**Background**
A rental firm hires out camera aircraft for patrols of pipelines, farms and building sites. Customers launch from clearings and tracks, so there is no runway, and a multicopter does not cover the distance. The firm needs an electric surveillance drone that takes off and lands vertically and cruises on wings. Crews change weekly, landings are rough, and the aircraft travels in vans.

**Goals**
- Cruise at 24 m/s; 25 minutes of patrol plus 3 minutes of hover on one charge.
- Hover on 1,600 W from the firm's 44.4 V charging system.
- Short-term lift of at least 1.5 times the weight, for gusts.
- Carry 0.6 kg on the camera mount, gimbal included.
- Camera view all round without a stop, from 15° above the horizon to straight down, and a separate fixed view ahead.
- Battery changed by hand without tools. Wings, landing legs, propellers and camera changed with ordinary hand tools.

**Constraints**
- Take-off mass at most 12 kg; span at most 2.2 m.
- With the wings off, no piece longer than 1.7 m.
- Propellers at least 60 mm above the ground at take-off.
- Landings at 3 g with drift up to 30° from vertical, in any direction; gusts to 3.8 g.
- Light rain, dust, −10 to 45 °C, and storage in a sunlit van.
- No aerials or leads outside, where they would be torn off.
- 120 aircraft a year.

The maker is a small aircraft firm with machining, sheet-metal work, composite lay-up, plastics forming, printing, woodwork and electronics assembly in house or at regular suppliers. Motors, cells, avionics and standard hardware are bought.

**Design reasoning**

**What the flight asks for**

I size for 10 kg, or 98 N. Hover then needs 24.5 N at each of four lift points. A 3 g landing is 294 N, or 98 N a foot on three feet; tilted 30°, that has a 49 N sideways part. The rear foot may touch first, so it gets 150 N. At 3.8 g a 2.8 kg battery pulls with 105 N.

At 24 m/s the dynamic pressure is 353 Pa. A wing area of 0.54 m² needs a lift coefficient of 98 / (353 × 0.54) = 0.51, which leaves room above the stall.

**Four lift points without dead weight**

Separate lift rotors and a cruise propeller are the simple answer. Four lift sets at 226 g (motor, propeller, controller) are 0.9 kg of idle mass in cruise, with their booms in the airstream. I tilt the rotors instead.

Tilting whole wings would stand 0.54 m² against the wind. At 10 m/s that is 61 Pa × 0.54 × 1.2 = 40 N, against about 7 N if only the panels outboard of the nacelles turn. So the inner wings stay fixed and accept some rotor downwash.

Two wings in tandem put a spar under every nacelle, with tilt axes 886 mm apart and no booms. Front and rear areas are about 0.20 and 0.34 m². The front wing droops 8°, which sets its nacelles 82 mm below the rear ones and takes part of their wake under the rear wing. It has 1° more incidence, so that it stalls first. The battery's position puts the centre of gravity near the middle of the tilt axes and, by estimate, 19 mm ahead of the neutral point.

**Two propellers about each tilt axis**

One tractor per nacelle would need a large motor hung ahead of the axis. A tractor and a pusher, each 108 mm from it, nearly balance: 78 g of difference at about 0.1 m is 0.08 N m. Propellers are 468 and 370 mm across, both of 330 mm pitch so that both can pull in cruise. Motors are rated at 0.6 and 0.3 N m. I estimate 27 N a nacelle at rated torque and 47 N at peak.

All rotors on one side turn the same way, and the other side turns opposite. Yaw in hover comes from opposite tilt: at 12°, 24.5 × sin 12° × 2 × (0.61 + 0.75) m = 14 N m. The tilt range is therefore −15 to 105°.

**Turning and holding a nacelle**

The largest tilt load I can work out is the outer panel in transition: 353 Pa × 0.024 m² × 1.2 × 25 mm = 0.25 N m. A 2.5 N m wing servo through 20:40 teeth gives about 4.8 N m peak, and 2 N m is its rated duty. The rest covers rotor forces in oblique flow, which need testing.

At peak the teeth carry 4.8 / 0.016 = 300 N. Module 0.8 and a 6 mm face give about 160 MPa in the 7075 wheel; the smaller pinion is 42CrMo4. The nacelle turns on two sealed 6801 bearings on a hollow 7075 axle. Speed controllers ride on the nacelle, so only two power cores and a signal cable cross the joint. They pass the 8 mm bore and wind round the axle like a clock spring.

**Wings that come off and take a landing**

Each spar is a 15 × 13 mm 7075 tube that slides into a milled 6061 joiner. A turned ferrule doubles it to station 122. Just beyond, 50 N of thrust at 751 mm gives 31.5 N m and 218 MPa in the tube alone, under half of yield. A 3.8 g gust puts 372 × 0.34 / 0.54 / 2 = 117 N on a rear wing, about 0.32 m further out: 37 N m and 260 MPa, about half of yield. One M4 screw locks the wing; a ball plunger in the incidence pin's groove is the second lock.

The worst landing turns the front wing about its spar with 49 N × 260 mm + 85 N × 36 mm = 15.8 N m. The pin, 30 mm away, takes about 530 N. As a 14 mm cantilever it would see about 350 MPa, so it is quenched and tempered steel, held in two aluminium ribs. Its 4.6 mm plunger groove lies inside the joiner; under that whole moment it would see about 780 MPa, against a yield of about 900 MPa. Repeated landings have to prove the groove's sharp corners. Both legs together load the joiner's two frames, 51 mm apart, with about 620 N each.

Carbon sandwich skins would be lighter. At 960 skins a year they mean lay-up and cure for each, and a hidden crack after a knock is hard for a rental desk to see. Stretched 5052 sheet takes seconds in the press, shows its dents, and grows with the spar. It is 0.5 mm in front, where the legs load it, and 0.4 mm behind, to keep mass off the tail. Sintered nose and tail strips close the section.

Legs and fin are sintered PA12 on carbon rods. At the front flange the side load makes about 12 N m. Even alone, the 6 mm rod would see about 570 MPa, which suits pultruded carbon. At the keel the fin's 75 N side load makes about 16 N m, or 315 MPa in its 8 mm rod alone.

**A fuselage that radio can pass**

With aerials inside, a carbon fuselage would blind them. Glass sandwich would not, but it again needs lay-up. Two vacuum-formed 1.2 mm PC-ABS shells meet on the centre line, with 3° of draft on deck and keel. Laser-cut plywood frames give the section; notched stringers set their stations. Polycarbonate longerons and PC-ABS strips expand much as the shells do, which spares the bonds in a hot van.

A one-legged landing twists the fuselage with about 40 N m. Belly openings would leave it an open channel, so shelves bonded to both shells close the section above the avionics and gimbal, and the battery hatch keys into its guides with four teeth.

**Seeing, cooling and staying dry**

The camera ball turns endlessly on a slip ring and tilts from +20 to −110°. Four 5 N/mm mounts under 0.6 kg give about 29 Hz, below the rotors' 55 Hz in hover. A fixed camera looks 20° down from the nose hatch.

Cooling air enters at the tail hump, drops its water there, and comes forward through a filter in the battery bay. Nacelle vents face down in cruise and sit behind mesh; low points have drains.

**Power and wiring**

Patrol takes an estimated 480 W at the shafts, about 630 W from the pack with losses and electronics. Then 25 minutes is 263 Wh and 3 minutes of hover 80 Wh, out of 44.4 V × 12 Ah = 533 Wh. A 100 A fuse and a removable arming plug feed the power board, and each wing has its own 30 A fuse and keyed connector.

**Building and servicing it**

Frames, shelves and joiners go onto the longerons, then strips and guides, then the shells close over them. Avionics go in from below. Wings are built with their nacelles, plugged in and given their propellers; gimbal, battery and hatches come last. The pack slides forward onto its connector; one thumb screw and two sprung latches release it.

**Check against the brief**

- Cruise at 24 m/s and endurance: to be tested; 343 of 533 Wh by estimate.
- Hover on 1,600 W at 44.4 V: to be tested, with the tilt brakes aboard. Even without them rated lift exceeds hover by only a tenth, so long hovering warms the motors.
- Lift reserve: 188 / 98 = 1.9 by estimate; to be tested.
- Payload of 0.6 kg: mount sized for it; to be tested.
- Views: partly missed. The camera pans endlessly and points from +20° to beyond straight down, but the belly and the forward camera's pod hide what lies more than about 6° up ahead and 4° up astern, and the front wing, propellers, legs and fin cross the picture. The fixed forward view is met. Wider angles need a lower ball on longer, harder-loaded legs. Before legs and gimbal are released the firm must say: is that worth it, and may the other parts cross the picture?
- Battery without tools, other changes with hand tools: met; the pack has a thumb screw and latches, the rest ordinary screws and nuts.
- Mass: 10 of 12 kg by estimate without the tilt brakes; met only if they and the larger nacelles add no more than 2 kg. Span: met, 2.0 of 2.2 m. Longest piece: met, 1.50 of 1.7 m.
- Propeller clearance: met, about 77 mm at the front pushers with the nacelles upright. Full yaw tilt on the ground would leave less than 60 mm, so the autopilot must be set to allow no yaw tilt until lift-off.
- Landings and gusts: stresses worked above; to be tested, with the fuselage's torsional stiffness.
- Rain, dust, −10 to 45 °C and storage in a sunlit van: to be tested; the pack's storage limit must first be had from its maker.
- No aerials or leads outside: met; they lie within shells, dome, camera ball, wings and nacelles.
- 120 a year: suits the forming and cutting; machine time for the sintered parts is still to be worked out.

Some weak spots remain. In cruise position the front tractors reach 19 mm below the front feet, so a gliding landing breaks them. Turning blades would throw splinters, so the autopilot has to stop them before touchdown, which a glide has to prove before release. The tilt has no brake; the servo holds it. If a servo fails in hover, the aircraft can fall on someone, so safety with a dead servo is missed: before release each tilt needs a spring-applied brake, which adds mass and for which the nacelle must grow, and a landing proved with one servo dead. Still to be worked out are the brake's holding torque, which depends on the rotor forces in oblique flow, its place on the wheel or pinion, where stripped servo gears cannot free it, its release supply and its mass. The model still shows the nacelles without these brakes or the room for them. Changing a servo means pressing its spline out of retaining compound. The joiners are bonded in for good, and the upper aerial sits behind a silicone joint that must be cut.

design.py (build123d, millimetres) builds the pieces and their assembly, and ends with product, the parts list, where each made piece names the folder of its shop programs. Its other words: bodies: what moves as one, the first standing still; joins: how the copies of a body hold; joints: a tree, each at 0 in the pose drawn; couples: gears, screws, belts and cables; cables: drawn only; order: each copy with the way it comes from, and how far; show: about six seconds of the product at work; bends: pressed aside as the other moves; limbs: a latch, tab or flap that bends as part of its piece; yearly: how many are made in a year; spec: the ratings, loads, sizes and flows of such a product; drives: what moves each axis; tools: tool points with their payload; balances: it walks, flies, swims or balances. Part 1 of 5:

FILE: design.py
"""Tandem-wing tilt-rotor surveillance drone: x to port, y aft, z up, the front feet on z = 0."""

import math
from functools import cache

from build123d import *


PORT, STARBOARD = 1, -1
FRONT, REAR = 0, 1
UPPER, LOWER = 1, -1
BOND = 0.15  # glue line
PLAY = 2 * BOND  # in laser-cut and sintered holes and slots
PRESS, SLIDE, RETAINED = 0.01, 0.01, 0.03  # bearings: m5 and N7; g6; room for retaining compound
PIN_PRESS = 0.02  # dowels in their reamed holes
SEAM, HATCH_GAP = 0.25, 0.5  # round bonded inserts, and round hatches
SUBTRACT, INTERSECT = Mode.SUBTRACT, Mode.INTERSECT
ON_BASE = (Align.CENTER, Align.CENTER, Align.MIN)

BELLY, DECK, HUMP = 266, 405, 449
SHELL = 1.2
CROWN = 3  # degrees of draft on deck and keel
RIM_GAP = 0.09  # half the glue line between the shells
# y, half width, keel, top, height of the deck's corner, height of the bilge
HULL = [
    (-729, 4, 329, 337, 3.4, 3.4), (-726, 12, 322, 344, 10, 10), (-721, 19, 315, 352, 16, 17),
    (-714, 25, 308, 359, 21, 23), (-704, 31, 301, 367, 25, 30), (-689, 38, 294, 375, 27, 37),
    (-669, 43, 286, 383, 27, 43), (-644, 46, 280, 390, 26, 46), (-619, 47, 275, 396, 23, 47),
    (-589, 48, 270, 400, 20, 48), (-550, 48, 267, 404, 15, 48), (-500, 48, BELLY, DECK, 13, 48),
    (330, 48, BELLY, DECK, 13, 48), (368, 47.5, BELLY, DECK, 13, 48), (448, 45.5, BELLY, HUMP, 56, 48),
    (520, 43, BELLY, HUMP, 48, 48), (600, 35, BELLY, HUMP, 33, 48), (660, 27, BELLY, HUMP, 26, 46),
    (705, 19, 267, HUMP, 22, 40), (730, 14, 271, 439, 24, 34), (748, 10, 281, 416, 26, 28),
    (762, 7, 293, 377, 22, 20), (773, 4, 312, 342, 9, 9)]
HALF_WIDTH = max(row[1] for row in HULL)
# inboard of the root seam: how far the fairing swells, and how far its nose runs forward as a strake
FAIRING = [(0, 0, 0), (3, 2, 7), (6, 8, 30), (8.5, 18, 56), (11, 29, 72), (15, 38, 80), (24, 46, 80), (36, 50, 80)]
STRAKE = (1, 1.6)  # of that run, at the front and the rear wing
FAIRING_STATIONS, FAIRING_EDGE = (0, 3, 5.2, 6.8, 8.2, 9.6, 11.2, 13.4, 17, 22, 28, 36), 2.4
SILL, CUT_RADIUS = 282, 6  # height and corners of the belly openings
AVIONICS_BAY, GIMBAL_BAY, BATTERY_BAY = (-345, -160), (-145, -47), (-16, 178)
NOSE_BAY, NOSE_SILL = (-554, -471), 276
FIN_CUT, INTAKE_CUT, INTAKE_SILL = 602, (366, 457), 398
ARMING_AT, ARMING_SLOT = (-110, 341), (24, 12)  # y and z on the starboard side
PITOT_Z, STATIC_AT, PITOT_D = 333, (-535, 345), 4  # on the nose's stagnation point; y and z on the starboard side
OUTLETS = (-321, -311, -301, -204, -194, -184)  # for the air from the intake
DRAIN_D, BELLY_DRAIN, KEEL_DRAINS = 4, (12, 592), (612, 712)  # x and y; y

PLY = 3
NOSE_FRAME, BAY_FRAMES, BATTERY_FRAME, TAIL_FRAME = -563, (-354, -154, 184), -46, 598  # front faces
# All that runs the length of the shells grows as they do in sun and frost: the longerons are polycarbonate, strips and stringers PC-ABS.
LONGERON_D, LONGERON_X, LONGERON_Z, LONGERON_RUN = 8, 37, (318, 371), (-565, 477)
STRIP, STRIP_NECK, STRIP_RUN = (20, 2), 12, (-500, 355)
KEEL_STRIP, KEEL_STRIP_Z, STRINGER, STRINGER_Z = (20, 16), 268.7, 10, 356  # widths at both ends; width
SHELF, NOSE_DECK, NOSE_SHELF_WIDTH = *(z + LONGERON_D / 2 for z in LONGERON_Z), 84
TEE_NUT, STUD = (4.5, 10, 1), 5  # barrel, flange and its thickness; the studs that go into it
GIMBAL_DECK, TENON, LOOM_AT, LOOM_HOLE = 300, 36, (38, 330), 10
BLOCK, BLOCK_TENON, BLOCK_REACH, BLOCK_SCREW = (16, 10), (10, 3), 18, 12.5
BLOCK_Z, NOSE_BLOCK_Z, SEAM_BAND, FILTER = 270, 271, 14, (60, 117, 6)

SPAR_Y, SPAR_Z, DROOP, INCIDENCE = (-425, 461), (299, 295), (8, 0), (1, 0)
ROOT, NACELLE_AT = 54, (615, 751)  # along the spar
ROOT_FOIL, END_FOIL, TIP_FOIL = ((128, 12, 7.5), (280, 21, 13)), (128, 12, 7.5), (98, 6.5, 3.5)  # chord, above it, below it
SHOULDER, SHOULDER_RUN = 6, 80
FOIL = [(0, 0), (0.01, 0.25), (0.04, 0.48), (0.1, 0.7), (0.2, 0.89), (0.3, 0.98), (0.4, 1),
        (0.5, 0.97), (0.6, 0.87), (0.7, 0.72), (0.8, 0.52), (0.9, 0.28), (1, 0)]  # shares of chord and height
AXIS_AT, SPAR_RISE = 0.47, 2.3  # the spar's place on the chord, and above it
SKIN, SKIN_GAP, ROOT_GAP = (0.5, 0.4), 0.09, 0.5  # the front skins take the legs' loads
SPAR_D, SPAR_BORE, SPAR_START = 15, 13, 12  # aluminium, which grows with the skins
RIBS = ((56, 73, 170, 380, 480, 578), (56, 73, 230, 390, 550, 714))  # inboard faces
RIB_PLY, RIB_NOSE, NOSE_LAP, NOSE_WALL = (PLY, PLY, 2, 2, 2, 2), 4, 11, 1
TAIL_CUT, TAIL_LAP, TAIL_WALL, TAIL_EDGE = 7, 8, 0.9, 0.6  # the skins end so far ahead of the trailing edge; its strip's lap, wall and radius
SOCKET_D, JOINER_END, JOINER_HALF, JOINER_WINDOW = 15.1, 42, 11, 19
JOINER_DEPTH, JOINER_FLANGE, JOINER_SCREWS = (13, 10.5), (22, 24, 6), [(x, 18.5) for x in (-20, -8, 8, 20)]
FERRULE_LONG, FERRULE_BORE, FERRULE_SOLID = 110, 9, 18
LOCK_AT, LOCK_SEAT, LOCK_HOLE, LOCK_HEAD = 21, 11.3, 4.5, 9  # station; below the spar's axis; for ISO 10642 M4
PIN_D, PIN_AT, PIN_RUN, LUG_START = 6, ((-30, 3), (-32, 3)), (27, 76), 26  # y and z: a wing fits only its own socket
LUG_WALL, LUG_TENON = 7, (12, 12)  # the joiner's lugs end so far ahead of the pin, in tenons of this width and height
PLUNGER_AT, PLUNGER_BALL, PIN_GROOVE, PIN_CHAMFER = 34, (2.5, 0.8), (4.6, 2), 0.6  # station; diameter and rise; diameter and width
CONNECTOR, CONNECTOR_Y, CONNECTOR_FLOAT, CONNECTOR_CORNER = (22, 8.5, 10), (26, -57), 0.4, 3  # MPX wing connector
WIRE_WAY, SPAR_WINDOW, KEY_PIN, KEY_AT = ((22, -0.5), (-20, -0.5)), 50, (2, 4), 18  # y and z in the ribs; from the spar's end
LEG_X, LEG_Y, LEG_FOOT, LEG_TOP = 278, -475, (0, 27, 7), (258, 49, 12)  # z, chord, thickness
ROD_D, ROD_SEAT, ROD_HOLE, LEG_ROD_Y, LEG_ROD_RUN = 6, 6.1, 6.8, -461, (60, 265)
LEG_FLARE, LEG_FLANGE, LEG_SCREWS = (230, 30), (46, 34, 4), (17, (-467, -443))  # z and thickness; span, chord, thickness; x and y
LEG_RIB, TAPPED_PA12, TAPPING_HOLE, TAPPING_SEAT = (44, -48, 11), 2.3, 3.4, 6.4  # span, y from and to; holes for ST 2.9
FIN_FOOT, FIN_TOP = (55, 640, 66, 8), (281, 613, 130, 16)  # z, leading edge, chord, thickness
FIN_WALL, FIN_ROD_D, FIN_ROD_Y, FIN_ROD_RUN = 1.2, 8, 666, (125, 340)
FIN_WEBS, FIN_TAB, FIN_TABS, FIN_SCREW_AT = (0.24, 0.57, 0.74), (8, 14, 280), (632, 695), (-8.5, 275)  # shares of the chord; x, y, top; y; x and z

# ---- Nacelle, about the point where its axis crosses the tilt axis; x outboard
HUB_Y = 108
TILT_RANGE = (-15, 105)  # 15 beyond cruise and beyond hover
POD = [(-70, 23), (-35, 23.5), (0, 23.5), (40, 21.5), (76, 18.5)]  # y, radius
POD_WALL, PANEL_WALL, POD_SEAM = 1.2, 1.0, 0.4
POD_LAP, POD_DRAINS, POD_DRAIN = (4, 0.9, 0.25), (-20, 73.5), (2, 6)  # the tongue under the seam: reach, wall, play; y; diameter and x
POD_VENTS, POD_VENT = (47, 54, 61, 68), (7, 5, 9.5)  # under the speed controllers: y; length, width and x
MESH_RUN, MESH_ANGLES, MESH = (43, 72), (15, 53), 0.2  # over the vents: y; from the keel line; thickness
COVER_END, SPLIT_GAP, PANEL_TIP, PANEL_RISE, PANEL_KINK = 34, 1, 248, (14, 0), 62
BLEND = [(10, 9.5), (16, 6.2), (22, 3), (28, 0.8), (34, 0)]  # x, swelling
BAR, CHEEK, CHEEK_OUT, WEB, FRAME_FILLET = 6, 12, 18, 3, 4.5  # half sizes of the frame
GEARBOX, GEAR_ROOM, STOP_BLOCK = (-54, 33), (-38, 18), (10.5, 6, 3.5)  # y from and to; the stop's y, x and half height
MOTOR_PLATE, PLATE_HALF, MOTOR_PCD, MOTOR_PILOT = 3, 11.8, 25, (8, 1.5)  # motor foot: 4 x M3 on 25
MOUNT_D, MOUNT_STUB, MOUNT_SCREWS, FRAME_NOSE = 32, (9, 15.5), (-61, -55), 7  # the tractor's mount
LID_RUN, LID_DOWELS, LID_SCREWS, SERVO_SCREWS = (-62, 41), (-51, 22.5), (-44.5, 29), (-36, 14)
COVER_BOLTS, COVER_BOLT_SEAT, COVER_SEAM = (-58, 37), 10, (30, 45)  # y; below the axis; where the seam falls to the chord
PANEL_SCREWS, PANEL_SCREW_X, PANEL_ROD_Y, PANEL_ROD_RUN = (-46, 29), 6.5, 22.5, (0, 100)
TILT_BEARING, PINION_BEARING = (12, 21, 5), (8, 16, 5)  # 6801 and 688
MODULE, WHEEL_TEETH, PINION_TEETH, BACKLASH = 0.8, 40, 20, 0.04
PINION_Y = -MODULE * (WHEEL_TEETH + PINION_TEETH) / 2
WHEEL_FACE, WHEEL_HUB, CROSS_PIN_X, CROSS_PIN = (-2, 4), (17, 11.5), 8, (3, 30)
PIN_ANGLE = 5 * 360 / WHEEL_TEETH  # up from aft
PINION_FACE, PINION_COLLAR, PINION_END = (-2.5, 4.5), 10, 27.5
GUARD_RUN, GUARD_WALL, GUARD_GAP, GUARD_FEET = (-3.9, 4.8), 0.9, 0.6, (-41, 24)
SPLINE = (25, 5.9, 5.4)  # servo spline 25T: teeth, tip, root
AXLE_COLLAR, AXLE_SPIGOT, AXLE_END, AXLE_BORE, AXLE_WINDOW = 14, 35, 21, (8, -3.6), (7.6, -7.5)
SHIM, CLIP_GROOVE, MAGNET, MAGNET_SEAT = 0.5, (9, 1.15), (6, 2.5), 6.1  # groove for DIN 6799 9
SEAL = (14, 20, 3)
SPACER, ENCODER_BOARD = 6, 1.6
ENCODER_OUTLINE = [(-46.5, 5.7), (-41.5, 5.7), (-37, 7.5), (20, 7.5), (24.5, 5.7), (33, 4.8), (42, 3.2)]  # y, half width: the panel's bosses pass it
SERVO_SOCKET, SIGNAL_SOCKET, SUPPLY_SOCKET = -42.6, 29.4, 37.2  # y on the board's outboard face
SERVO, SERVO_X, SERVO_LUG = (42, 12, 36), 28, 2
ESC, ESC_Y, ESC_PAD = (35, 20, 7), 51.5, 0.5
ESC_FACE = WEB + ESC_PAD + ESC[2]
CABLE_CLIP, CABLE_CLIP_Y = (8.8, 4, 8.8), 22
FEED_PLUG, FEED_PLUG_AT, FEED_NOSE = (15.5, 5.6, 9), (-2, 47), 5  # XT30 (2+2): each half; x and y of the faces that meet
FEED_Z = ESC[1] / 2 + FEED_PLUG[1] / 2
TRACTOR_MOTOR, PUSHER_MOTOR, MOTOR_BASE, MOTOR_COLLAR = (46, 29), (36, 23), 7, 3  # diameter, length
PROP_HUB, PROP_SHAFT, WASHER = (25, 12), 6, 1.6
TRACTOR_PROP, PUSHER_PROP = (234, 330), (185, 330)  # radius, pitch: coarse enough for both to pull in cruise
CAMBER = 0.04  # of the blades' chord
# share of the radius; chord, thickness and sweep in hundredths of the radius
BLADE = [(0.035, 7, 3.8, 0), (0.1, 8, 3.2, 0), (0.2, 12.5, 2.6, 0), (0.3, 16.5, 2.2, 0), (0.45, 19, 1.9, 0), (0.6, 17.6, 1.6, 0),
         (0.75, 14, 1.3, 0.1), (0.88, 9.6, 1, 0.8), (1, 2.4, 0.5, 3)]
BLADE_FACE = [(1, 0, -0.6), (1, 0.8, -0.6), (0, 0.55, 2.1), (-1, 0.35, -0.6), (-1, 0, -0.6)]  # poles, in half chords, thicknesses and cambers
TRACTOR_ANGLES, PUSHER_ANGLES = (136, 113, 65, 134), (141, 84, 121, 23)

# ---- Intake and dome
MOUTH_Y, MOUTH_Z, MOUTH_R, DUCT_END = 449, 408, 36, SPAR_Y[REAR] + JOINER_HALF - BOND
DOME_Y, DOME_R, DOME_DEPTH, DOME_WALL = 462, 25, 22, 0.8
ANTENNA, ANTENNA_Y = (16, 24), 470  # the radio's upper antenna, under the dome; its foot
EYE, EYE_LENS, EYE_AT, EYE_DOWN, CHIN = (14, 14, 14), (10, 8), (-537, 260.5), 20, (18, 46)  # forward camera, under the nose: y and z of its lens; its pod

# ---- Camera gimbal, about the ball's centre
BALL_AT, BALL_R, BALL_WALL, BALL_SEAM, BALL_FACE = (0, -75, 207), 58, 1.5, -13, -49.5
LOOK_UP, LOOK_DOWN, BALL_SLOT, BALL_SCREWS = 20, 110, 16, (45, 135, 225, 315)
BEZEL, WINDOW = (57, 45, 4.5), (49, 2)
PAN_BASE, PAN_HOUSING, PAN_PCD, PAN_FLOOR, PAN_MOTOR = 66, (43, 22.5), 37.5, 1.5, (32, 18, 10)
PAN_CAP, POST_BORE, POST_FLANGE, POST_SCREWS, PAN_THREADS, PIVOT_BORE = 1.5, 7, (28, 4), 9.5, (7, 6), 6
PAN_RING, PAN_HEAD, SLIP_RING_HIGH = 3.5, (9, 10, 3), 18  # the pan encoder's ring and head
SLOT_SEAL, SEAL_MARGIN, LENS_GASKET, BALL_DRAIN = (22, 0.4), 12, (24, 30), 2
YOKE_TOP, YOKE_R, YOKE_OUT, YOKE_IN, YOKE_WIDTH = 44, 47, 38, (-32, 34), 16
CAMERA, CAMERA_FRONT, CRADLE_CHEEK = (34, 52, 34), -32, 21.5
CAMERA_SOCKET, LEAD_SLOT = (6, 6, 9), (-25, 6)  # on the camera's back; the slot for its lead in the cradle's cheek: x of its floor, height
CAMERA_SCREWS, CRADLE_EARS, TILT_MOTOR, TILT_PCD = (-20, 8), (27, -24), (35, 12.5), 19
IMU, IMU_AT = (12, 12, 3), (-20, -8)  # y and z on the cradle's starboard cheek
WEIGHT, WEIGHT_SEAT, WEIGHT_ANGLES = (25, 6, 0.5), 55, (33, 7)  # diameter, length, chamfer; radius; aside and up from aft
DAMPER, DAMPER_THREAD, GIMBAL_DAMPERS = (8, 12), 3.5, (28, (-58, 21))  # x and y

# ---- Equipment
BATTERY, PACK_FRONT, BATTERY_Z = (60, 176, 118), -41, 281  # sets the centre of gravity about 19 ahead of the neutral point
LUG, LUGS, LUG_Z, PACK_SLIDE, PACK_PLAY, FLARE = (4, 12, 6), (45, 130), 296, 28, 0.5, (7, 12)  # the pack's lugs, from its front; the mouths of their slots
LATCH, LATCH_Z, LATCH_BARB = (40, 2.2), (293, 311), (3.5, 20, 8)  # the leaf's length and thickness; the barb's height, length and ramp
THUMB_SCREW, THUMB_HEAD, WAVE_WASHER = (14.5, 4.5, 2.3), (14, 3.5), 0.5  # length, thread, waist
BATTERY_PLUG, BATTERY_PLUG_Z, PLUG_NOSE, PLUG_SCREWS = (44, 18, 14), 379, (26, 12, 11), 18
FUSE, FUSE_Z, PITOT_RUN, STATIC_TUBE = (46, 14, 18), ARMING_AT[1], (-731, -541), 10
POWER_BOARD, POWER_BOARD_Y, BOARD_HOLES, STANDOFF = (64, 80, 2.0), -214, 30.5, 8  # M3 on the 30.5 square of drone boards
# on the power board, its y ahead: the pack's terminals, either side; each wing's XT30; the sockets of autopilot, radio and gimbal
PACK_TERMINALS, FEED_X, FEED_Y, FEED_PITCH = (14, -32), 27, (33, -16), 5
PILOT_SOCKET, RADIO_SOCKET, GIMBAL_SOCKET = (0, 35.5), (13.5, 35.5), (-15, 5)
PILOT_TRAY, PILOT_Y, PILOT_DAMPERS, AUTOPILOT = (64, 42, 2), -287, (27, 15), (38, 56, 16)
PILOT_RAIL, PILOT_SPACER, PILOT_SPACERS = (11, 64), 25, 27  # width and length; height; y either side
PILOT_BALL, BALL_NECK, BALL_LIP = (10, 0.7), 5, (6.4, 1)  # the autopilot's hollow mounts: diameter and wall
RADIO, RADIO_Y = (60, 30, 16), -334
REGULATOR, SERVO_REGULATOR_Y, GIMBAL_REGULATOR_AT = (22, 17, 5), 47, (-26, -113)
RECEIVER, RECEIVER_Y, AIRSPEED, AIRSPEED_Y = (38, 38, 12), -522, (24, 18, 10), -492
GIMBAL_BOARD, GIMBAL_BOARD_Y, GIMBAL_BOARD_Z = (30, 30, 8), -115, 273


# ======================================================================== places and plain helpers
def place(at, z, x=None):
    """A place whose own z points along z."""
    return Location(Plane(at, z_dir=z) if x is None else Plane(at, x_dir=x, z_dir=z))


def along_x(x, y=0, z=0, way=1):
    return place((x, y, z), (way, 0, 0), (0, 1, 0))


def along_y(y, x=0, z=0, way=1):
    return place((x, y, z), (0, way, 0), (1, 0, 0))


def downward(x, y, z):
    return place((x, y, z), (0, 0, -1), (1, 0, 0))


def polar(r, degrees):
    return r * math.cos(math.radians(degrees)), r * math.sin(math.radians(degrees))


def corners(x, y):
    return [(i * x, j * y) for i in (1, -1) for j in (1, -1)]


def middle(run):
    return (run[0] + run[1]) / 2


def length(run):
    return run[1] - run[0]


def slab(x=(-99, 99), y=(-999, 999), z=(-99, 499)):
    return Solid.make_box(length(x), length(y), length(z), Plane((x[0], y[0], z[0])))


def bore(d, at, run):
    """A cylinder along the z of a place."""
    return Solid.make_cylinder(d / 2, length(run), Plane(at * Pos(0, 0, run[0])))


def wing_place(wing, side=PORT):
    return Pos(0, SPAR_Y[wing], SPAR_Z[wing]) * Rot(0, side * DROOP[wing], 0) * Rot(-INCIDENCE[wing], 0, 0)


def nacelle_place(wing, side):
    return wing_place(wing, side) * Pos(side * NACELLE_AT[wing], 0, 0)


def wing_end(wing):
    return NACELLE_AT[wing] - COVER_END - SPLIT_GAP


def between(rows, at):
    """The row at a station, on curves that pass through the rows and never overshoot them."""
    k = max(i for i in range(len(rows) - 1) if rows[i][0] <= at or i == 0)
    h = rows[k + 1][0] - rows[k][0]
    t = (at - rows[k][0]) / h

    def slope(i, c):
        p, q = ((rows[j + 1][c] - rows[j][c]) / (rows[j + 1][0] - rows[j][0]) for j in (max(i - 1, 0), min(i, len(rows) - 2)))
        return 2 * p * q / (p + q) if p * q > 0 else 0

    return (at, *((1 - t) ** 2 * ((1 + 2 * t) * rows[k][c] + t * h * slope(k, c))
                  + t * t * ((3 - 2 * t) * rows[k + 1][c] + (t - 1) * h * slope(k + 1, c)) for c in range(1, len(rows[0]))))


def closed(*edges):
    """A wire through these curves, with straight lines across the gaps between them."""
    out = []
    for a, b in zip(edges, edges[1:] + edges[:1]):
        out += [a, Edge.make_line(a @ 1, b @ 0)] if (a @ 1 - b @ 0).length > 1e-5 else [a]
    return Wire(out)


def turned(points):
    """The half section of a turned piece, from (diameter, z) pairs."""
    with BuildSketch(Plane.XZ) as section:
        Polygon(*[(d / 2, z) for d, z in points], align=None)
    return section.sketch


def handed(part, side):
    return part if side == PORT else part.mirror(Plane.YZ)


# ======================================================================== lofted skins
def hull_row(y, inset=0.0):
    """The fuselage's row at y, moved square to its surface by inset."""
    row, next_row = between(HULL, y), between(HULL, y + 0.1)
    rise = [(b - a) / 0.1 * way for a, b, way in zip(row[1:4], next_row[1:4], (1, -1, 1))]
    shift = inset * rise[0] / math.hypot(1, rise[0])
    side, low, high = (inset * math.hypot(1, m) - m * shift for m in rise)
    return y + shift, row[1] - side, row[2] + low, row[3] - high, row[4] - min(side, high), row[5] - min(side, low)


def hull_curves(y, inset=0.0):
    """Deck, corner, side and bilge of the port half, each as the poles of a curve."""
    y, half, keel, top, corner, bilge = hull_row(y, inset)
    fall, round_ = math.tan(math.radians(CROWN)), 0.45
    flat = max(half - corner, 0.1 * half)
    lead, edge = half - round_ * (half - flat), top - flat * fall
    curves = [[(0, top), (flat, edge)],
              [(flat, edge), (lead, top - lead * fall), (half, edge - round_ * corner), (half, edge - corner)],
              [(half, edge - corner), (half, keel + bilge)],
              [(half, keel + bilge), (half, keel + round_ * bilge), (0.62 * half, keel + 0.62 * half * fall), (0, keel)]]
    return [[Vector(x, y, z) for x, z in poles] for poles in curves]


def hull_side(y, inset=0.0):
    return [Edge.make_line(*poles) if len(poles) == 2 else Edge.make_bezier(*poles) for poles in hull_curves(y, inset)]


def hull_section(y, inset=0.0):
    side = hull_side(y, inset)
    return Wire(side + [e.mirror(Plane.YZ) for e in side[::-1]])


@cache
def hull(inset=0.0, run=(-999, 999)):
    """The fuselage, lofted from row to row."""
    stations, faces = [row[0] for row in HULL if run[0] <= row[0] <= run[1]], []
    for y0, y1 in zip(stations, stations[1:]):
        for strip in zip(*(hull_curves(y0 + (y1 - y0) * k / 3, inset) for k in range(4))):
            poles = [[a, (b * 18 + d * 2 - a * 5 - c * 9) / 6, (a * 2 + c * 18 - b * 9 - d * 5) / 6, d] for a, b, c, d in zip(*strip)]
            faces.append(Face.make_bezier_surface(poles))
    ends = [Face(hull_section(y, inset)) for y in (stations[0], stations[-1])]
    return Solid(Shell(faces + [f.mirror(Plane.YZ) for f in faces] + ends))


def lofted(section, *runs):
    """One loft for each run of stations, end to end."""
    first, *rest = (Solid.make_loft([section(at) for at in run]) for run in runs)
    return first.fuse(*rest) if rest else first


def foil_curve(x, chord, height, way, inset=0.0, lift=-SPAR_RISE, stations=len(FOIL), strake=0.0):
    """One face of the aerofoil, from the nose aft; inset moves it square to itself, strake draws its nose forward."""
    crest = max(FOIL, key=lambda row: row[1])[0]
    spots = [Vector(x, (u - AXIS_AT) * chord - strake * max(1 - u / crest, 0) ** 2, way * f * height) for u, f in FOIL]
    legs = [(b - a).normalized() for a, b in zip(spots, spots[1:])]
    ways = [Vector(0, 0, way), *((a + b).normalized() for a, b in zip(legs, legs[1:])), legs[-1]]
    points = [p + Vector(0, t.Z, -t.Y) * way * inset + Vector(0, 0, lift) for p, t in zip(spots, ways)]
    if inset > 0:
        points[-1] = Vector(x, spots[-1].Y - inset / abs(legs[-1].Z), lift)
    points, steps = points[:stations], [math.sqrt(u) for u, _ in FOIL[:stations]]
    ends = [Vector(0, 0, (points[1].Z - lift) / steps[1]), (points[-1] - points[-2]) / (steps[-1] - steps[-2])]
    return Edge.make_spline(points, ends, parameters=steps, scale=False)


def blunt_foil(x, chord, above, below, edge, lift=-SPAR_RISE, strake=0.0):
    """A whole aerofoil, grown all round by the radius of its trailing edge."""
    top, bottom = (foil_curve(x, chord, height, way, -edge, lift, strake=strake) for height, way in ((above, UPPER), (below, LOWER)))
    tail = Edge.make_bezier(top @ 1, top @ 1 + (top % 1) * edge, bottom @ 1 + (bottom % 1) * edge, bottom @ 1)
    return Wire([top, tail, bottom.reversed()])


def foil_room(x, chord, above, below, inset, lift=-SPAR_RISE):
    """The room inside an aerofoil, cut square short of the trailing edge."""
    top, bottom = (foil_curve(x, chord, h, way, inset, lift, len(FOIL) - 1) for h, way in ((above, UPPER), (below, LOWER)))
    return closed(top, bottom.reversed())


def wing_row(wing, s):
    """Chord and heights of an inner wing at station s."""
    t = (s - ROOT) / (wing_end(wing) - ROOT)
    chord, above, below = (a + (b - a) * t for a, b in zip(ROOT_FOIL[wing], END_FOIL))
    return chord, above + SHOULDER * max(1 - (s - ROOT) / SHOULDER_RUN, 0) ** 2, below


def wing_stations(wing):
    return (ROOT + ROOT_GAP, ROOT + SHOULDER_RUN / 2, ROOT + SHOULDER_RUN), (ROOT + SHOULDER_RUN, wing_end(wing))


def trailing_edge(wing, s):
    return (1 - AXIS_AT) * wing_row(wing, s)[0]


def skin_curve(wing, way, s, inset):
    chord, above, below = wing_row(wing, s)
    return foil_curve(s, chord, (above if way == UPPER else below) - SKIN_GAP, way, inset, way * SKIN_GAP - SPAR_RISE)


@cache
def fairing(wing, inset=0.0):
    """The root fairing that grows out of the port shell."""
    chord, above, below = wing_row(wing, ROOT)
    sections = []
    for step in FAIRING_STATIONS:
        _, swell, run = between(FAIRING, step)
        size = chord - 2 + 1.4 * swell, above - 2 + swell, below - 1.6 + 0.15 * swell + step * math.tan(math.radians(DROOP[wing]))
        sections.append(blunt_foil(ROOT - step - 0.9 * inset, *size, FAIRING_EDGE - 0.85 * inset, strake=run * STRAKE[wing]))
    return Solid.make_loft(sections).moved(wing_place(wing))


def panel_row(wing, x):
    """Chord, heights and lift of the outer panel, which swells into the nacelle."""
    t = max(x - COVER_END, 0) / (PANEL_TIP - COVER_END)
    swell = between(BLEND, x)[1] if x < COVER_END else 0
    chord, above, below = (a + (b - a) * t + k * swell for a, b, k in zip(END_FOIL, TIP_FOIL, (1.2, 1, 1)))
    return chord, above, below, PANEL_RISE[wing] * max(x - PANEL_KINK, 0) / (PANEL_TIP - PANEL_KINK) - SPAR_RISE


def panel(wing, end, hollow=False):
    """The outer panel out to x = end, or the room inside it."""
    edge, knee = 0.5, min(end, COVER_END)

    def section(x):
        chord, above, below, lift = panel_row(wing, x)
        size = (x, chord - 2 * edge, above - edge, below - edge)
        return foil_room(*size, PANEL_WALL * (1.25 if x < 25 else 1) - edge, lift) if hollow else blunt_foil(*size, edge, lift)

    blend = [BLEND[0][0] + (knee - BLEND[0][0]) * k / 3 for k in range(4)]
    straight = [knee] + [x for x in (PANEL_KINK, end) if end > knee and (x == end or PANEL_RISE[wing])]
    return lofted(section, blend, *zip(straight, straight[1:]))


def pod(inset=0.0):
    """The nacelle's round body; its room is open at both ends."""
    ends = [POD[0][0] - inset, *(y for y, _ in POD[1:-1]), POD[-1][0] + inset]
    side = Edge.make_spline([Vector(inset - r, y, 0) for y, (_, r) in zip(ends, POD)])
    return Solid.revolve(Face(closed(side, Edge.make_line((0, ends[-1], 0), (0, ends[0], 0)))), 360, Axis.Y)


def blade_section(z, nose, chord, thickness, wall=0.0):
    """A level, symmetric section of a leg or fin, or of the room in it."""
    edge = 0.8
    size = (0, chord - 2 * edge, thickness / 2 - edge, thickness / 2 - edge)
    wire = foil_room(*size, wall - edge, 0) if wall else blunt_foil(*size, edge, 0)
    return wire.moved(Pos(0, nose + edge + AXIS_AT * size[1], z) * Rot(0, -90, 0))


def notch(run, z, up=False, shrink=0.0):
    """An opening right across the fuselage, below or above z."""
    with BuildSketch(Plane.YZ) as side:
        with Locations((middle(run), z + (50 if up else -50))):
            RectangleRounded(length(run) - 2 * shrink, 100 - 2 * shrink, CUT_RADIUS - shrink)
    return Solid.extrude(side.sketch.face().moved(Pos(-70, 0, 0)), (140, 0, 0))


# ======================================================================== fuselage
SHELL_NOTCHES = [(NOSE_BAY, NOSE_SILL, False), (AVIONICS_BAY, SILL, False), (GIMBAL_BAY, SILL, False), (BATTERY_BAY, SILL, False),
                 ((FIN_CUT, 800), SILL, False), (INTAKE_CUT, INTAKE_SILL, True)]


def lock_place(wing, side=PORT):
    """On the spar's axis, looking down the lock screw."""
    return wing_place(wing, side) * downward(side * LOCK_AT, 0, 0)


def plunger_place(wing, side=PORT):
    """On the incidence pin's axis, looking down the ball plunger."""
    return wing_place(wing, side) * downward(side * PLUNGER_AT, *PIN_AT[wing])


def shell_holes(side):
    """Diameter, place and run of the holes for spars, pins, locks, drain, pitot and static port."""
    holes = [(DRAIN_D, downward(side * BELLY_DRAIN[0], BELLY_DRAIN[1], BELLY), (-7, 0)),
             (PITOT_D + 0.2, along_y(HULL[0][0], 0, PITOT_Z, way=-1), (-4, 1))]
    for wing in (FRONT, REAR):
        holes += [(SPAR_D + 0.6, wing_place(wing, side) * along_x(0, way=side), (ROOT - 5, ROOT + 2)),
                  (PIN_D + 0.6, wing_place(wing, side) * along_x(0, *PIN_AT[wing], way=side), (ROOT - 5, ROOT + 2)),
                  (LOCK_HEAD + 1, lock_place(wing, side), (12, 32)), (5, plunger_place(wing, side), (11, 35))]
    if side == STARBOARD:
        holes.append((PITOT_D + 0.2, along_x(-HALF_WIDTH, *STATIC_AT, way=-1), (-3, 1)))
    return holes


SOCKET_WINDOW = [size + 2 * CONNECTOR_FLOAT for size in CONNECTOR[:2]]


def socket_window(wing):
    """The middle of the window in the port fairing, in which the wing's socket floats."""
    return (wing_place(wing) * Pos(ROOT - SHELL / 2, CONNECTOR_Y[wing], 0)).position


def hull_room():
    """The room inside the fuselage and its port fairings."""
    return hull(SHELL).fuse(fairing(FRONT, SHELL), fairing(REAR, SHELL))


@cache
def formed_shell():
    with BuildPart() as shell:
        add([hull(), fairing(FRONT), fairing(REAR)])
        split(bisect_by=Plane.YZ.offset(RIM_GAP))
        add(hull_room(), mode=SUBTRACT)
        add([notch(*cut) for cut in SHELL_NOTCHES], mode=SUBTRACT)
        add([bore(*hole) for hole in shell_holes(PORT)], mode=SUBTRACT)
        for wing in (FRONT, REAR):
            with BuildSketch(Plane(along_x(*socket_window(wing)))):
                RectangleRounded(*SOCKET_WINDOW, CONNECTOR_CORNER)
            extrude(amount=2, both=True, mode=SUBTRACT)
    return shell.part


def make_shell_port():
    return formed_shell()


def make_shell_starboard():
    with BuildPart() as shell:
        add(formed_shell().mirror(Plane.YZ))
        add(bore(*shell_holes(STARBOARD)[-1]), mode=SUBTRACT)
        with BuildSketch(Plane.YZ.offset(-40)):
            with Locations(ARMING_AT):
                SlotOverall(*ARMING_SLOT)
        extrude(amount=-15, mode=SUBTRACT)
    return shell.part


def frame_outline(y, wing=None):
    """What fits inside the shells between y and y + PLY, laid flat; at a wing it runs out into both fairings."""
    narrow = min((y, y + PLY), key=lambda at: hull_row(at)[1:4:2])
    faces = [Face(hull_section(narrow, SHELL + BOND))]
    if wing is not None:
        ear = (fairing(wing, SHELL + BOND) & Face.make_rect(2 * HUMP, 2 * HUMP, Plane.XZ.offset(-y - PLY * (y > SPAR_Y[wing])))).face()
        faces += [ear, ear.mirror(Plane.YZ)]
    return [face.moved(Pos(0, 0, -face.center().Z)) for face in map(Plane.XZ.to_local_coords, faces)]


def side_wall(y):
    """How far out the stringers and shelves reach."""
    return hull_row(y, SHELL + BOND)[1]


def frame(y, windows, holes=(), slots=(), longerons=True, keel=False, wing=None):
    """A frame, flat: windows as (half width, z from, z to), holes as (d, x, z), slots as (width, height, x, z)."""
    with BuildPart() as part:
        with BuildSketch():
            for face in frame_outline(y, wing):
                add(face)
            for half, low, high in windows:
                with Locations((0, (low + high) / 2)):
                    RectangleRounded(2 * half, high - low, min(8, (high - low) / 2 - 1), mode=SUBTRACT)
            for d, x, z in holes:
                with Locations((x, z)):
                    Circle(d / 2, mode=SUBTRACT)
            for width, height, x, z in slots:
                with Locations((x, z)):
                    Rectangle(width, height, mode=SUBTRACT)
            if longerons:
                with Locations(*[(side * LONGERON_X, z) for side in (1, -1) for z in LONGERON_Z]):
                    Circle((LONGERON_D + PLAY) / 2, mode=SUBTRACT)
            with Locations(*[(side * side_wall(y + PLY / 2), STRINGER_Z + STRIP[1] / 2) for side in (1, -1)]):
                Rectangle(STRINGER, STRIP[1] + PLAY, mode=SUBTRACT)
            if STRIP_RUN[0] < y < STRIP_RUN[1]:
                with Locations((0, STRIP_Z + 5 - BOND)):
                    Rectangle(STRIP_NECK + PLAY, 10, mode=SUBTRACT)
            if keel:
                with Locations((0, KEEL_STRIP_Z + STRIP[1] + BOND - 5)):
                    Rectangle(KEEL_NECK + PLAY, 10, mode=SUBTRACT)
        extrude(amount=PLY)
    return part.part


STRIP_Z, KEEL_NECK = DECK - SHELL - 0.65 - STRIP[1], STRIP_NECK - 2
SPAR_FRAME = [y + JOINER_HALF for y in SPAR_Y]
LUG_FRONT = [y - LUG_WALL for y, _ in PIN_AT]
BOX_FRAME = [y + lugs - PLY for y, lugs in zip(SPAR_Y, LUG_FRONT)]
FRAMES = sorted([NOSE_FRAME, *BAY_FRAMES, BATTERY_FRAME, *BOX_FRAME, *SPAR_FRAME, TAIL_FRAME])
LOOM_HOLES = [(LOOM_HOLE, side * LOOM_AT[0], z) for side in (1, -1) for z in (LOOM_AT[1], LOOM_AT[1] + 15)]  # the upper ones pass the cooling air
RETURN_WINDOW, ANTENNA_LEAD_AT = (29, 30, 368), (27, 374)  # half width, foot above the spar, top; x and z


def block_slot(z):
    return BLOCK_TENON[0] + PLAY, BLOCK_TENON[1] + PLAY, 0, z + BLOCK[1] / 2


def make_bay_frame():
    return frame(BAY_FRAMES[0], [(26, 283, 293), (27, GIMBAL_DECK, 370), (27, 381, 395)], LOOM_HOLES, [block_slot(BLOCK_Z)], keel=True)


def make_battery_frame():
    """Carries the battery's connector and the main fuse, whose lid faces the battery bay."""
    return frame(BATTERY_FRAME, [(26, 277, 293), (29, GIMBAL_DECK, 326), (29, 354, 365)],
                 [*LOOM_HOLES, *((3.4, side * PLUG_SCREWS, BATTERY_PLUG_Z) for side in (1, -1))],
                 [(FUSE[0] + PLAY, FUSE[1] + PLAY, 0, FUSE_Z), (PLUG_NOSE[0] + 2, PLUG_NOSE[1] + 2, 0, BATTERY_PLUG_Z)])


def spar_frame(wing, top_window, holes=()):
    z, (half, foot, top) = SPAR_Z[wing], RETURN_WINDOW
    return frame(SPAR_FRAME[wing], [(half, z + foot, top), top_window], [*holes, *((3.4, x, z + up) for x, up in JOINER_SCREWS)], keel=wing == REAR, wing=wing)


def tenon_spots(wing):
    """The middles of the joiner's two tenons: x, and z from the spar's axis."""
    x = LUG_START + LUG_TENON[0] / 2
    return [(side * x, round(-x * math.tan(math.radians(DROOP[wing])), 1)) for side in (PORT, STARBOARD)]


def box_frame(wing, windows, holes=(), slots=()):
    """Takes the joiner's tenons. With the spar frame and the shells it makes the wing box: a pitching moment loads both frames in their planes."""
    z, (half, foot, top) = SPAR_Z[wing], RETURN_WINDOW
    mortises = [(LUG_TENON[0] + PLAY, LUG_TENON[1] + PLAY, x, z + up) for x, up in tenon_spots(wing)]
    return frame(BOX_FRAME[wing], [(half - 3, z + foot - 6, top), (14, z - 9, z + 13), *windows], holes, [*mortises, *slots], keel=wing == REAR, wing=wing)


def make_front_box_frame():
    return box_frame(FRONT, [(27, 381, 395)], slots=[block_slot(BLOCK_Z)])


def make_rear_box_frame():
    """Ends under the intake, and is hollowed for its scoop."""
    return box_frame(REAR, [(HALF_WIDTH + 10, INTAKE_SILL - 4, HUMP + 20)], [(2 * MOUTH_R + 6, 0, MOUTH_Z + 9)])


def make_front_spar_frame():
    return spar_frame(FRONT, (32, 381, 396))


def make_rear_spar_frame():
    """A bulkhead: the intake's air drops its water in the tail, and comes forward through the lower window."""
    return spar_frame(REAR, (27, 378, 433), [(4, *ANTENNA_LEAD_AT)])


def make_nose_frame():
    return frame(NOSE_FRAME, [(22, 284, 312), (29, 345, 390)], [(PITOT_D + PLAY, 0, PITOT_Z)], [block_slot(NOSE_BLOCK_Z)])


def make_tail_frame():
    return frame(TAIL_FRAME, [(20, 290, 350), (20, 360, 428)], longerons=False, keel=True)


def tube(d, inside, long, lead_in=0.0):
    with BuildPart() as part:
        with BuildSketch():
            Circle(d / 2)
            if inside:
                Circle(inside / 2, mode=SUBTRACT)
        extrude(amount=long)
        if lead_in:
            chamfer(part.edges().filter_by(GeomType.CIRCLE).group_by(SortBy.RADIUS)[-1], lead_in)
    return part.part


def make_longeron():
    return tube(LONGERON_D, LONGERON_D - 2, length(LONGERON_RUN), 0.5)


def notched_strip(widths, neck, run):
    """A strip behind a seam of the shells, necked where it passes a frame, which it locates."""
    with BuildPart() as strip:
        with BuildSketch():
            Polygon((widths[0] / 2, run[0]), (widths[1] / 2, run[1]), (-widths[1] / 2, run[1]), (-widths[0] / 2, run[0]), align=None)
            with Locations(*[(side * (neck / 2 + 5), y + PLY / 2) for y in FRAMES if run[0] <= y < run[1] for side in (1, -1)]):
                Rectangle(10, PLY + PLAY, mode=SUBTRACT)
        extrude(amount=STRIP[1])
    return strip.part


def make_seam_strip():
    return notched_strip((STRIP[0], STRIP[0]), STRIP_NECK, STRIP_RUN)


def make_keel_strip():
    return notched_strip(KEEL_STRIP, KEEL_NECK, (BAY_FRAMES[-1], TAIL_FRAME + PLY))


def make_stringer():
    """Runs along the inside of a shell; its notches set the station of every frame."""
    front, waist, rear = NOSE_FRAME - 4, 330, TAIL_FRAME + PLY + 4
    taper = [waist + (rear - waist) * k / 8 for k in range(9)]
    with BuildPart() as stringer:
        with BuildSketch():
            with BuildLine():
                outer, inner = (Spline(*[(side_wall(y) - inset, y) for y in taper]) for inset in (0, STRINGER))
                Polyline(outer @ 0, (side_wall(0), front), (side_wall(0) - STRINGER, front), inner @ 0)
                Line(outer @ 1, inner @ 1)
            make_face()
            with Locations(*[(side_wall(y + PLY / 2) - STRINGER + BOND, y + PLY / 2) for y in FRAMES]):
                Rectangle(STRINGER, PLY + PLAY, mode=SUBTRACT)
        extrude(amount=STRIP[1])
    return stringer.part


def shelf_run(front, rear):
    return front + PLY + BOND, rear - BOND


NOSE_SHELF, AVIONICS_SHELF = shelf_run(NOSE_FRAME, BOX_FRAME[FRONT]), shelf_run(*BAY_FRAMES[:2])
GIMBAL_SHELF, GUIDE_RUN = shelf_run(BAY_FRAMES[1], BATTERY_FRAME), shelf_run(BATTERY_FRAME, BAY_FRAMES[2])
BOARD_SCREWS = [(x, POWER_BOARD_Y + y) for x, y in corners(BOARD_HOLES / 2, BOARD_HOLES / 2)]
PILOT_SCREWS = [(x, PILOT_Y + y) for x, y in corners(PILOT_DAMPERS[0], PILOT_SPACERS)]
GIMBAL_SCREWS = [(side * GIMBAL_DAMPERS[0], BALL_AT[1] + y) for y in GIMBAL_DAMPERS[1] for side in (1, -1)]
PAN_WINDOW = PAN_HOUSING[0] + 6


def shelf(run, width, nuts=(), windows=(), tenons=False):
    """A level plate about its own middle: windows as (d, y). What hangs under it is screwed from below into tee nuts."""
    y0 = middle(run)
    with BuildPart() as part:
        with BuildSketch():
            RectangleRounded(width, length(run), 2)
            if tenons:
                Rectangle(TENON, length(run) + 2 * PLY)
            for x, y in nuts:
                with Locations((x, y - y0)):
                    Circle((TEE_NUT[0] + PLAY) / 2, mode=SUBTRACT)
            for d, y in windows:
                with Locations((0, y - y0)):
                    Circle(d / 2, mode=SUBTRACT)
        extrude(amount=PLY)
    return part.part


def make_nose_shelf():
    """On the upper longerons, so that pitot tube, static port and both hoses lie open to the nose hatch."""
    return shelf(NOSE_SHELF, NOSE_SHELF_WIDTH, windows=[(24, RECEIVER_Y)])


def make_avionics_shelf():
    """Bonded to both shells: it closes the fuselage's torsion box above the avionics hatch."""
    return shelf(AVIONICS_SHELF, 2 * side_wall(0), BOARD_SCREWS + PILOT_SCREWS)


def make_gimbal_shelf():
    """Bonded to both shells, it closes the torsion box above the belly plate; the small window passes the slip ring's lead."""
    width = (Face(hull_section(0, SHELL + BOND)) & slab(z=(0, GIMBAL_DECK))).bounding_box().size.X
    return shelf(GIMBAL_SHELF, round(width, 1), GIMBAL_SCREWS, [(PAN_WINDOW, BALL_AT[1]), (14, BALL_AT[1] - PAN_WINDOW / 2 - 2)], tenons=True)


def make_pilot_tray():
    """Steel, for its mass: with the autopilot 100 g stand on four mounts of 0.5 N/mm, which gives 22 Hz against the rotors' 55 in hover."""
    with BuildPart() as tray:
        with BuildSketch():
            RectangleRounded(*PILOT_TRAY[:2], 4)
            RectangleRounded(*AUTOPILOT[:2], 3)
            with Locations(*corners(*PILOT_DAMPERS)):
                Circle(BALL_NECK / 2, mode=SUBTRACT)
        extrude(amount=PILOT_TRAY[2])
    return tray.part


def make_pilot_rail():
    """Two of them carry the autopilot's mounts, and come out with it through the hatch."""
    with BuildPart() as rail:
        with BuildSketch():
            RectangleRounded(*PILOT_RAIL, 3)
            for d, y in ((BALL_NECK, PILOT_DAMPERS[1]), (3.4, PILOT_SPACERS)):
                with Locations((0, y), (0, -y)):
                    Circle(d / 2, mode=SUBTRACT)
        extrude(amount=PLY)
    return rail.part


GUIDE_FACE, SLOT_FLOOR = BATTERY[0] / 2 + PACK_PLAY, BATTERY[0] / 2 + LUG[0] + PLAY
SLOT_MOUTHS = [PACK_FRONT + y + PACK_SLIDE for y in LUGS]


def slot_mouth(y, shrink=0.0):
    """Side view of the flared mouth that takes a lug of the pack, and after it a tooth of the hatch."""
    half = LUG[1] / 2 + PACK_PLAY - shrink
    return [(y - half, SILL + FLARE[1]), (y - half - FLARE[0], SILL), (y - half - FLARE[0], BELLY),
            (y + half + FLARE[0], BELLY), (y + half + FLARE[0], SILL), (y + half, SILL + FLARE[1])]


def lug_slots(grow=0.0):
    """The lugs' way in the port guide: up, and then forward along a ledge."""
    with BuildPart() as slots:
        with BuildSketch(Plane.YZ.offset(GUIDE_FACE - 1)):
            for y in SLOT_MOUTHS:
                mouth, end, top = slot_mouth(y), y - PACK_SLIDE - LUG[1] / 2 - 1, LUG_Z + LUG[2] + PACK_PLAY
                Polygon(*mouth, (mouth[-1][0], top), (end, top), (end, LUG_Z), (mouth[0][0], LUG_Z), align=None)
            if grow:
                offset(amount=grow, kind=Kind.INTERSECTION)
        extrude(amount=SLOT_FLOOR + grow - GUIDE_FACE + 1)
    return slots.part


PACK_REAR = PACK_FRONT + BATTERY[1] + PLAY
LATCH_ROOT = PACK_REAR + LATCH[0]


def latch_room(grow=0.0):
    """The pocket into which the port guide's latch gives way."""
    return slab((GUIDE_FACE - 1, GUIDE_FACE + LATCH[1] + LATCH_BARB[0] + 0.5 + grow), (PACK_REAR - 1 - grow, LATCH_ROOT + 4 * grow), (LATCH_Z[0] - 1 - grow, LATCH_Z[1] + 1 + grow))

def pack_latch():
    """A leaf in the guide's face. The rising pack presses it back by the ramp; it springs out behind the seated pack, and a finger frees it."""
    high, long, ramp = LATCH_BARB
    with BuildPart() as latch:
        with BuildSketch(Plane.XY.offset(LATCH_Z[0])):
            Polygon((GUIDE_FACE + LATCH[1], PACK_REAR), (GUIDE_FACE + LATCH[1], LATCH_ROOT), (GUIDE_FACE, LATCH_ROOT), (GUIDE_FACE, PACK_REAR + long),
                    (GUIDE_FACE - high, PACK_REAR + 2), (GUIDE_FACE - high, PACK_REAR), align=None)
        extrude(amount=length(LATCH_Z))
        with BuildSketch(Plane.XZ.offset(-PACK_REAR)):
            Polygon((GUIDE_FACE, LATCH_Z[0]), (GUIDE_FACE - high, LATCH_Z[0] + ramp), (GUIDE_FACE - high, LATCH_Z[0]), align=None)
        extrude(amount=-long, mode=SUBTRACT)
    return latch.part


@cache
def battery_guide():
    """A hollow sill beside the battery's opening, with a lead-in along its foot and a latch behind the pack."""
    wall, top = 1.2, LONGERON_Z[0] - LONGERON_D / 2
    with BuildSketch() as profile:
        add(frame_outline(0))
        Polygon((GUIDE_FACE, top), (GUIDE_FACE, SILL + 8), (SLOT_FLOOR, SILL), (HALF_WIDTH, SILL), (HALF_WIDTH, top), align=None, mode=INTERSECT)
    outside, inside = (extrude(along_y(GUIDE_RUN[1], way=-1) * face, length(GUIDE_RUN), dir=(0, -1, 0)) for face in (profile.sketch, offset(profile.sketch, -wall)))
    with BuildPart() as guide:
        add(outside)
        add([inside - lug_slots(1.5) - latch_room(wall), lug_slots(), latch_room()], mode=SUBTRACT)
        with BuildSketch(Plane.YZ.offset(GUIDE_FACE)):  # lets the powder out from behind the latch
            with Locations((PACK_REAR + LATCH[0] / 2, middle(LATCH_Z))):
                SlotOverall(LATCH[0] - 4, 10)
        extrude(amount=LATCH[1] + LATCH_BARB[0] + 2 * wall, mode=SUBTRACT)
        add(pack_latch())
    return guide.part


def make_battery_guide_port():
    return handed(battery_guide(), PORT)


def make_battery_guide_starboard():
    return handed(battery_guide(), STARBOARD)


def make_hatch_block():
    """Stands out from a frame along y, and takes the insert for a hatch screw."""
    with BuildPart() as block:
        with Locations((0, BLOCK_REACH / 2, 0)):
            Box(BLOCK[0], BLOCK_REACH, BLOCK[1], align=ON_BASE)
        chamfer(block.edges().filter_by(Axis.Z).group_by(Axis.Y)[-1], 2)
        with BuildSketch(Plane.XZ):
            with Locations((0, BLOCK[1] / 2)):
                Rectangle(*BLOCK_TENON)
        extrude(amount=PLY - BOND)
        with Locations((0, BLOCK_SCREW, BLOCK[1])):
            Hole(2)
    return block.part


def belly_panel(bay, gap, wall, rails=(1, -1)):
    """The piece of belly that fills an opening, with two rails that guide it in."""
    with BuildPart() as part:
        extrude(Face(hull_section(0)), 400, both=True)
        add(notch(bay, SILL, shrink=gap), mode=INTERSECT)
        outside = part.part
        extrude(Face(hull_section(0, wall)), 400, both=True, mode=SUBTRACT)
        for side in rails:
            rail = sorted((side * (33.6 - gap), side * (35 - gap)))
            add(slab(rail, (bay[0] + 10, bay[1] - 10)) & outside)
            add(slab(rail, (bay[0] + 10, bay[1] - 10), (SILL - 1.5, SILL + 5)))
    return part.part, outside


HATCH_BLOCKS = [(NOSE_FRAME + PLY, 1, NOSE_BLOCK_Z), (BOX_FRAME[FRONT], -1, BLOCK_Z), (BAY_FRAMES[0] + PLY, 1, BLOCK_Z),
                (BAY_FRAMES[1], -1, BLOCK_Z), (BAY_FRAMES[2], -1, BLOCK_Z)]  # y, way, z
*HATCH_SCREWS, (THUMB_Y, _) = [(y + way * BLOCK_SCREW, z) for y, way, z in HATCH_BLOCKS]


def hatch(bay, skin, outside, vents=()):
    with BuildPart() as part:
        add(skin)
        for y, z in HATCH_SCREWS:
            if bay[0] < y < bay[1]:
                add(bore(11, Pos(0, y, 0), (BELLY - 1, z)) & outside)
                add([bore(3.4, Pos(0, y, 0), (BELLY - 1, z)), bore(6.4, Pos(0, y, 0), (BELLY - 1, z - 2))], mode=SUBTRACT)
        for y in vents:
            with BuildSketch(Plane.XY.offset(BELLY - 1)):
                with Locations((0, y)):
                    SlotOverall(36, 5)
            extrude(amount=9, mode=SUBTRACT)
    return part.part


EYE_PLACE = Pos(0, *EYE_AT) * Rot(EYE_DOWN, 0, 0) * along_y(0, way=-1)  # on the lens's face, looking out


def make_nose_hatch():
    """With a pod for the forward camera, which sees from 10 degrees above the fuselage's axis down to the ground."""
    run = (-600, 330)
    outside = hull(0, run) & notch(NOSE_BAY, NOSE_SILL, shrink=HATCH_GAP)
    with BuildPart() as chin:
        with BuildSketch(Plane(EYE_PLACE)):
            RectangleRounded(CHIN[0], CHIN[0], 4.5)
        extrude(amount=-CHIN[1])
        fillet(chin.faces().sort_by(Axis.Y)[0].edges(), 2)
        add(slab(y=(EYE_AT[0] + EYE_LENS[1] + EYE[2], 0), z=(BELLY + SHELL, DECK)), mode=SUBTRACT)
    with BuildPart() as part:
        add([hatch(NOSE_BAY, outside - hull(SHELL, run), outside), chin.part])
        with BuildSketch(Plane(EYE_PLACE * Pos(0, 0, -EYE_LENS[1]))):
            RectangleRounded(EYE[0] + PLAY, EYE[1] + PLAY, 2)
        extrude(amount=EYE_LENS[1] - CHIN[1], mode=SUBTRACT)
        add(bore(EYE_LENS[0] + PLAY, EYE_PLACE, (-EYE_LENS[1], 0)), mode=SUBTRACT)
    return part.part


def make_avionics_hatch():
    return hatch(AVIONICS_BAY, *belly_panel(AVIONICS_BAY, HATCH_GAP, SHELL), OUTLETS)


def make_battery_hatch():
    """Hooks in at the front. Its teeth key into the guides and carry the fuselage's shear; its buttresses back the pack's latches.
    The thumb screw's waist runs in an insert of the hatch, which keeps it captive."""
    skin, _ = belly_panel(BATTERY_BAY, HATCH_GAP, SHELL, rails=())
    front, pack = BATTERY_BAY[0], PACK_REAR
    with BuildPart() as inner:
        for side in (1, -1):
            with BuildSketch(Plane.YZ.offset(side * (GUIDE_FACE + SLOT_FLOOR) / 2)):
                for y in SLOT_MOUTHS:
                    Polygon(*slot_mouth(y, BOND), align=None)
            extrude(amount=(SLOT_FLOOR - GUIDE_FACE - PLAY) / 2, both=True)
            with BuildSketch(Plane.YZ.offset(side * 14)):
                Polygon((pack, BELLY), (pack + 18, BELLY), (pack + 4, BATTERY_Z + 11), (pack + 2, BATTERY_Z + 11), (pack, BATTERY_Z + 7), align=None)
            extrude(amount=PLY / 2, both=True)
        add(slab((-10, 10), (front + HATCH_GAP, front + 8), (BELLY, BELLY + 5)))
        extrude(Face(hull_section(0, SHELL / 2)), 400, both=True, mode=INTERSECT)
        add(extrude(Face(hull_section(0, SHELL + 0.1)), 400, both=True, mode=Mode.PRIVATE) & slab((-10, 10), (front - 5, front + 1), (BELLY, BELLY + 5)))
    with BuildPart() as part:
        add([skin, inner.part, bore(11, Pos(0, THUMB_Y), (BELLY, BLOCK_Z))])
        add(bore(4, Pos(0, THUMB_Y), (BELLY - 1, BLOCK_Z)), mode=SUBTRACT)
    return part.part


def make_intake():
    """Scoop, mouth ring and the pod behind the dome."""
    run = (300, 530)
    mouth, lip = along_y(MOUTH_Y, 0, MOUTH_Z), along_y(INTAKE_CUT[0] + 3, 0, DECK + MOUTH_R + 0.5)

    def scoop(grow):
        return Solid.make_loft([Wire.make_circle(MOUTH_R + grow, Plane(at * Rot(0, 0, -90))) for at in (lip, mouth)], ruled=True)

    with BuildPart() as intake:
        add(hull(0, run) & notch(INTAKE_CUT, INTAKE_SILL, True, SEAM))
        add(hull(SHELL + BOND, run) & slab(y=(INTAKE_CUT[0] - 8, DUCT_END), z=(INTAKE_SILL - 3, 499)))
        add(slab(y=(INTAKE_CUT[0] - 1, MOUTH_Y), z=(DECK + 0.1, 499)), mode=SUBTRACT)
        add(scoop(1.5).fuse(bore(2 * MOUTH_R + 3, mouth, (0, DUCT_END - MOUTH_Y))) & slab(z=(0, INTAKE_SILL - 2)))
        add([scoop(0), bore(2 * MOUTH_R, mouth, (0, 30))], mode=SUBTRACT)
        with BuildSketch(Plane.XZ.offset(-DOME_Y - 1)):
            with Locations((0, MOUTH_Z)):
                with PolarLocations((MOUTH_R + DOME_R) / 2, 3, 90):
                    Rectangle(MOUTH_R - DOME_R + 1.6, 2)
        extrude(amount=DOME_Y + 1 - DUCT_END)
        eye = along_y(DOME_Y, 0, MOUTH_Z)
        add([bore(2 * DOME_R, eye, (0, DUCT_END - DOME_Y)), bore(2 * DOME_R - 3, eye, (-1.5, 1))])
        add([bore(ANTENNA[0] + PLAY, eye, (-2, ANTENNA_Y - DOME_Y)), bore(ANTENNA[0] / 2, eye, (0, DUCT_END - DOME_Y))], mode=SUBTRACT)
    return intake.part


DOME_SPHERE = (DOME_R ** 2 + DOME_DEPTH ** 2) / (2 * DOME_DEPTH)


def make_dome():
    with BuildPart() as dome:
        with Locations((0, 0, DOME_DEPTH - DOME_SPHERE)):
            Sphere(DOME_SPHERE)
            Sphere(DOME_SPHERE - DOME_WALL, mode=SUBTRACT)
        split(bisect_by=Plane.XY)
    return dome.part


def seam_band(run, rows):
    """A band behind the shells' seam, round the nose or the tail."""
    return (hull(SHELL + BOND, rows) - hull(SHELL + BOND + FIN_WALL, rows)) & slab((-SEAM_BAND / 2, SEAM_BAND / 2), run)


def make_stem():
    """Backs the seam round the nose, and carries the pitot tube."""
    rows, tip = (-999, -550), along_y(HULL[0][0], 0, PITOT_Z)
    with BuildPart() as stem:
        add(seam_band((-999, NOSE_FRAME - BOND), rows))
        add(bore(PITOT_D + 4, tip, (0, 16)) & hull(SHELL + BOND + 0.3, rows))
        add(bore(PITOT_D + PLAY, tip, (0, 16)), mode=SUBTRACT)
    return stem.part


TAIL_ROWS, STERN, FIN_ROD = (520, 999), (742, 768), Pos(0, FIN_ROD_Y, 0)  # the stern is lined all round


def fin_tab(y, grow=0.0):
    wide, long, top = FIN_TAB
    return slab((-wide / 2 - grow, wide / 2 + grow), (y - long / 2 - grow, y + long / 2 + grow), (BELLY - 6, top + grow))


def fin_screw_places():
    return [along_x(FIN_SCREW_AT[0], y, FIN_SCREW_AT[1], way=-1) for y in FIN_TABS]


def make_keel():
    """The tail's keel corner, with a spigot inside the shells, a band behind their seam, and a bulkhead round the socket of the fin's rod."""
    inside, lining = hull(SHELL + BOND, TAIL_ROWS), hull(SHELL + BOND + FIN_WALL, TAIL_ROWS)
    front, top = FIN_CUT + SEAM + 0.1, FIN_ROD_RUN[1]
    solid = [slab(y=(FIN_ROD_Y - 1, FIN_ROD_Y + 1)), *(fin_tab(y, 3) for y in FIN_TABS), *(bore(TAPPING_SEAT + 3, at, (-16, 20)) for at in fin_screw_places())]
    with BuildPart() as keel:
        add(hull(0, TAIL_ROWS) & notch((FIN_CUT, 800), SILL, shrink=SEAM))
        add(inside & slab(y=(front, 999), z=(SILL - 8, SILL + 14)).fuse(
            slab((-SEAM_BAND / 2, SEAM_BAND / 2), (front, 999), (SILL, 499)), slab(y=(FIN_ROD_Y - 7, FIN_ROD_Y + 7), z=(SILL, top)),
            slab(y=(STERN[0], 999), z=(SILL, 499))))
        add((lining & slab(y=(FIN_CUT + 2, STERN[1]), z=(0, SILL + 14)).fuse(slab(y=(0, STERN[1]), z=(SILL + 14, 499)))).cut(*solid), mode=SUBTRACT)
        add(slab(y=(FIN_ROD_Y - 2, FIN_ROD_Y + 2), z=(top, HUMP - 20)), mode=SUBTRACT)
        add(bore(FIN_ROD_D + 4, FIN_ROD, (BELLY + 2, top)))
        add([bore(FIN_ROD_D + PLAY, FIN_ROD, (0, top)), *(fin_tab(y, BOND) for y in FIN_TABS)], mode=SUBTRACT)
        add([bore(DRAIN_D, Pos(0, y), (0, BELLY + 8)) for y in KEEL_DRAINS], mode=SUBTRACT)
        for at in fin_screw_places():
            add([bore(TAPPING_HOLE, at, (-14, 0)), bore(TAPPING_SEAT, at, (0, 20))], mode=SUBTRACT)
    return keel.part
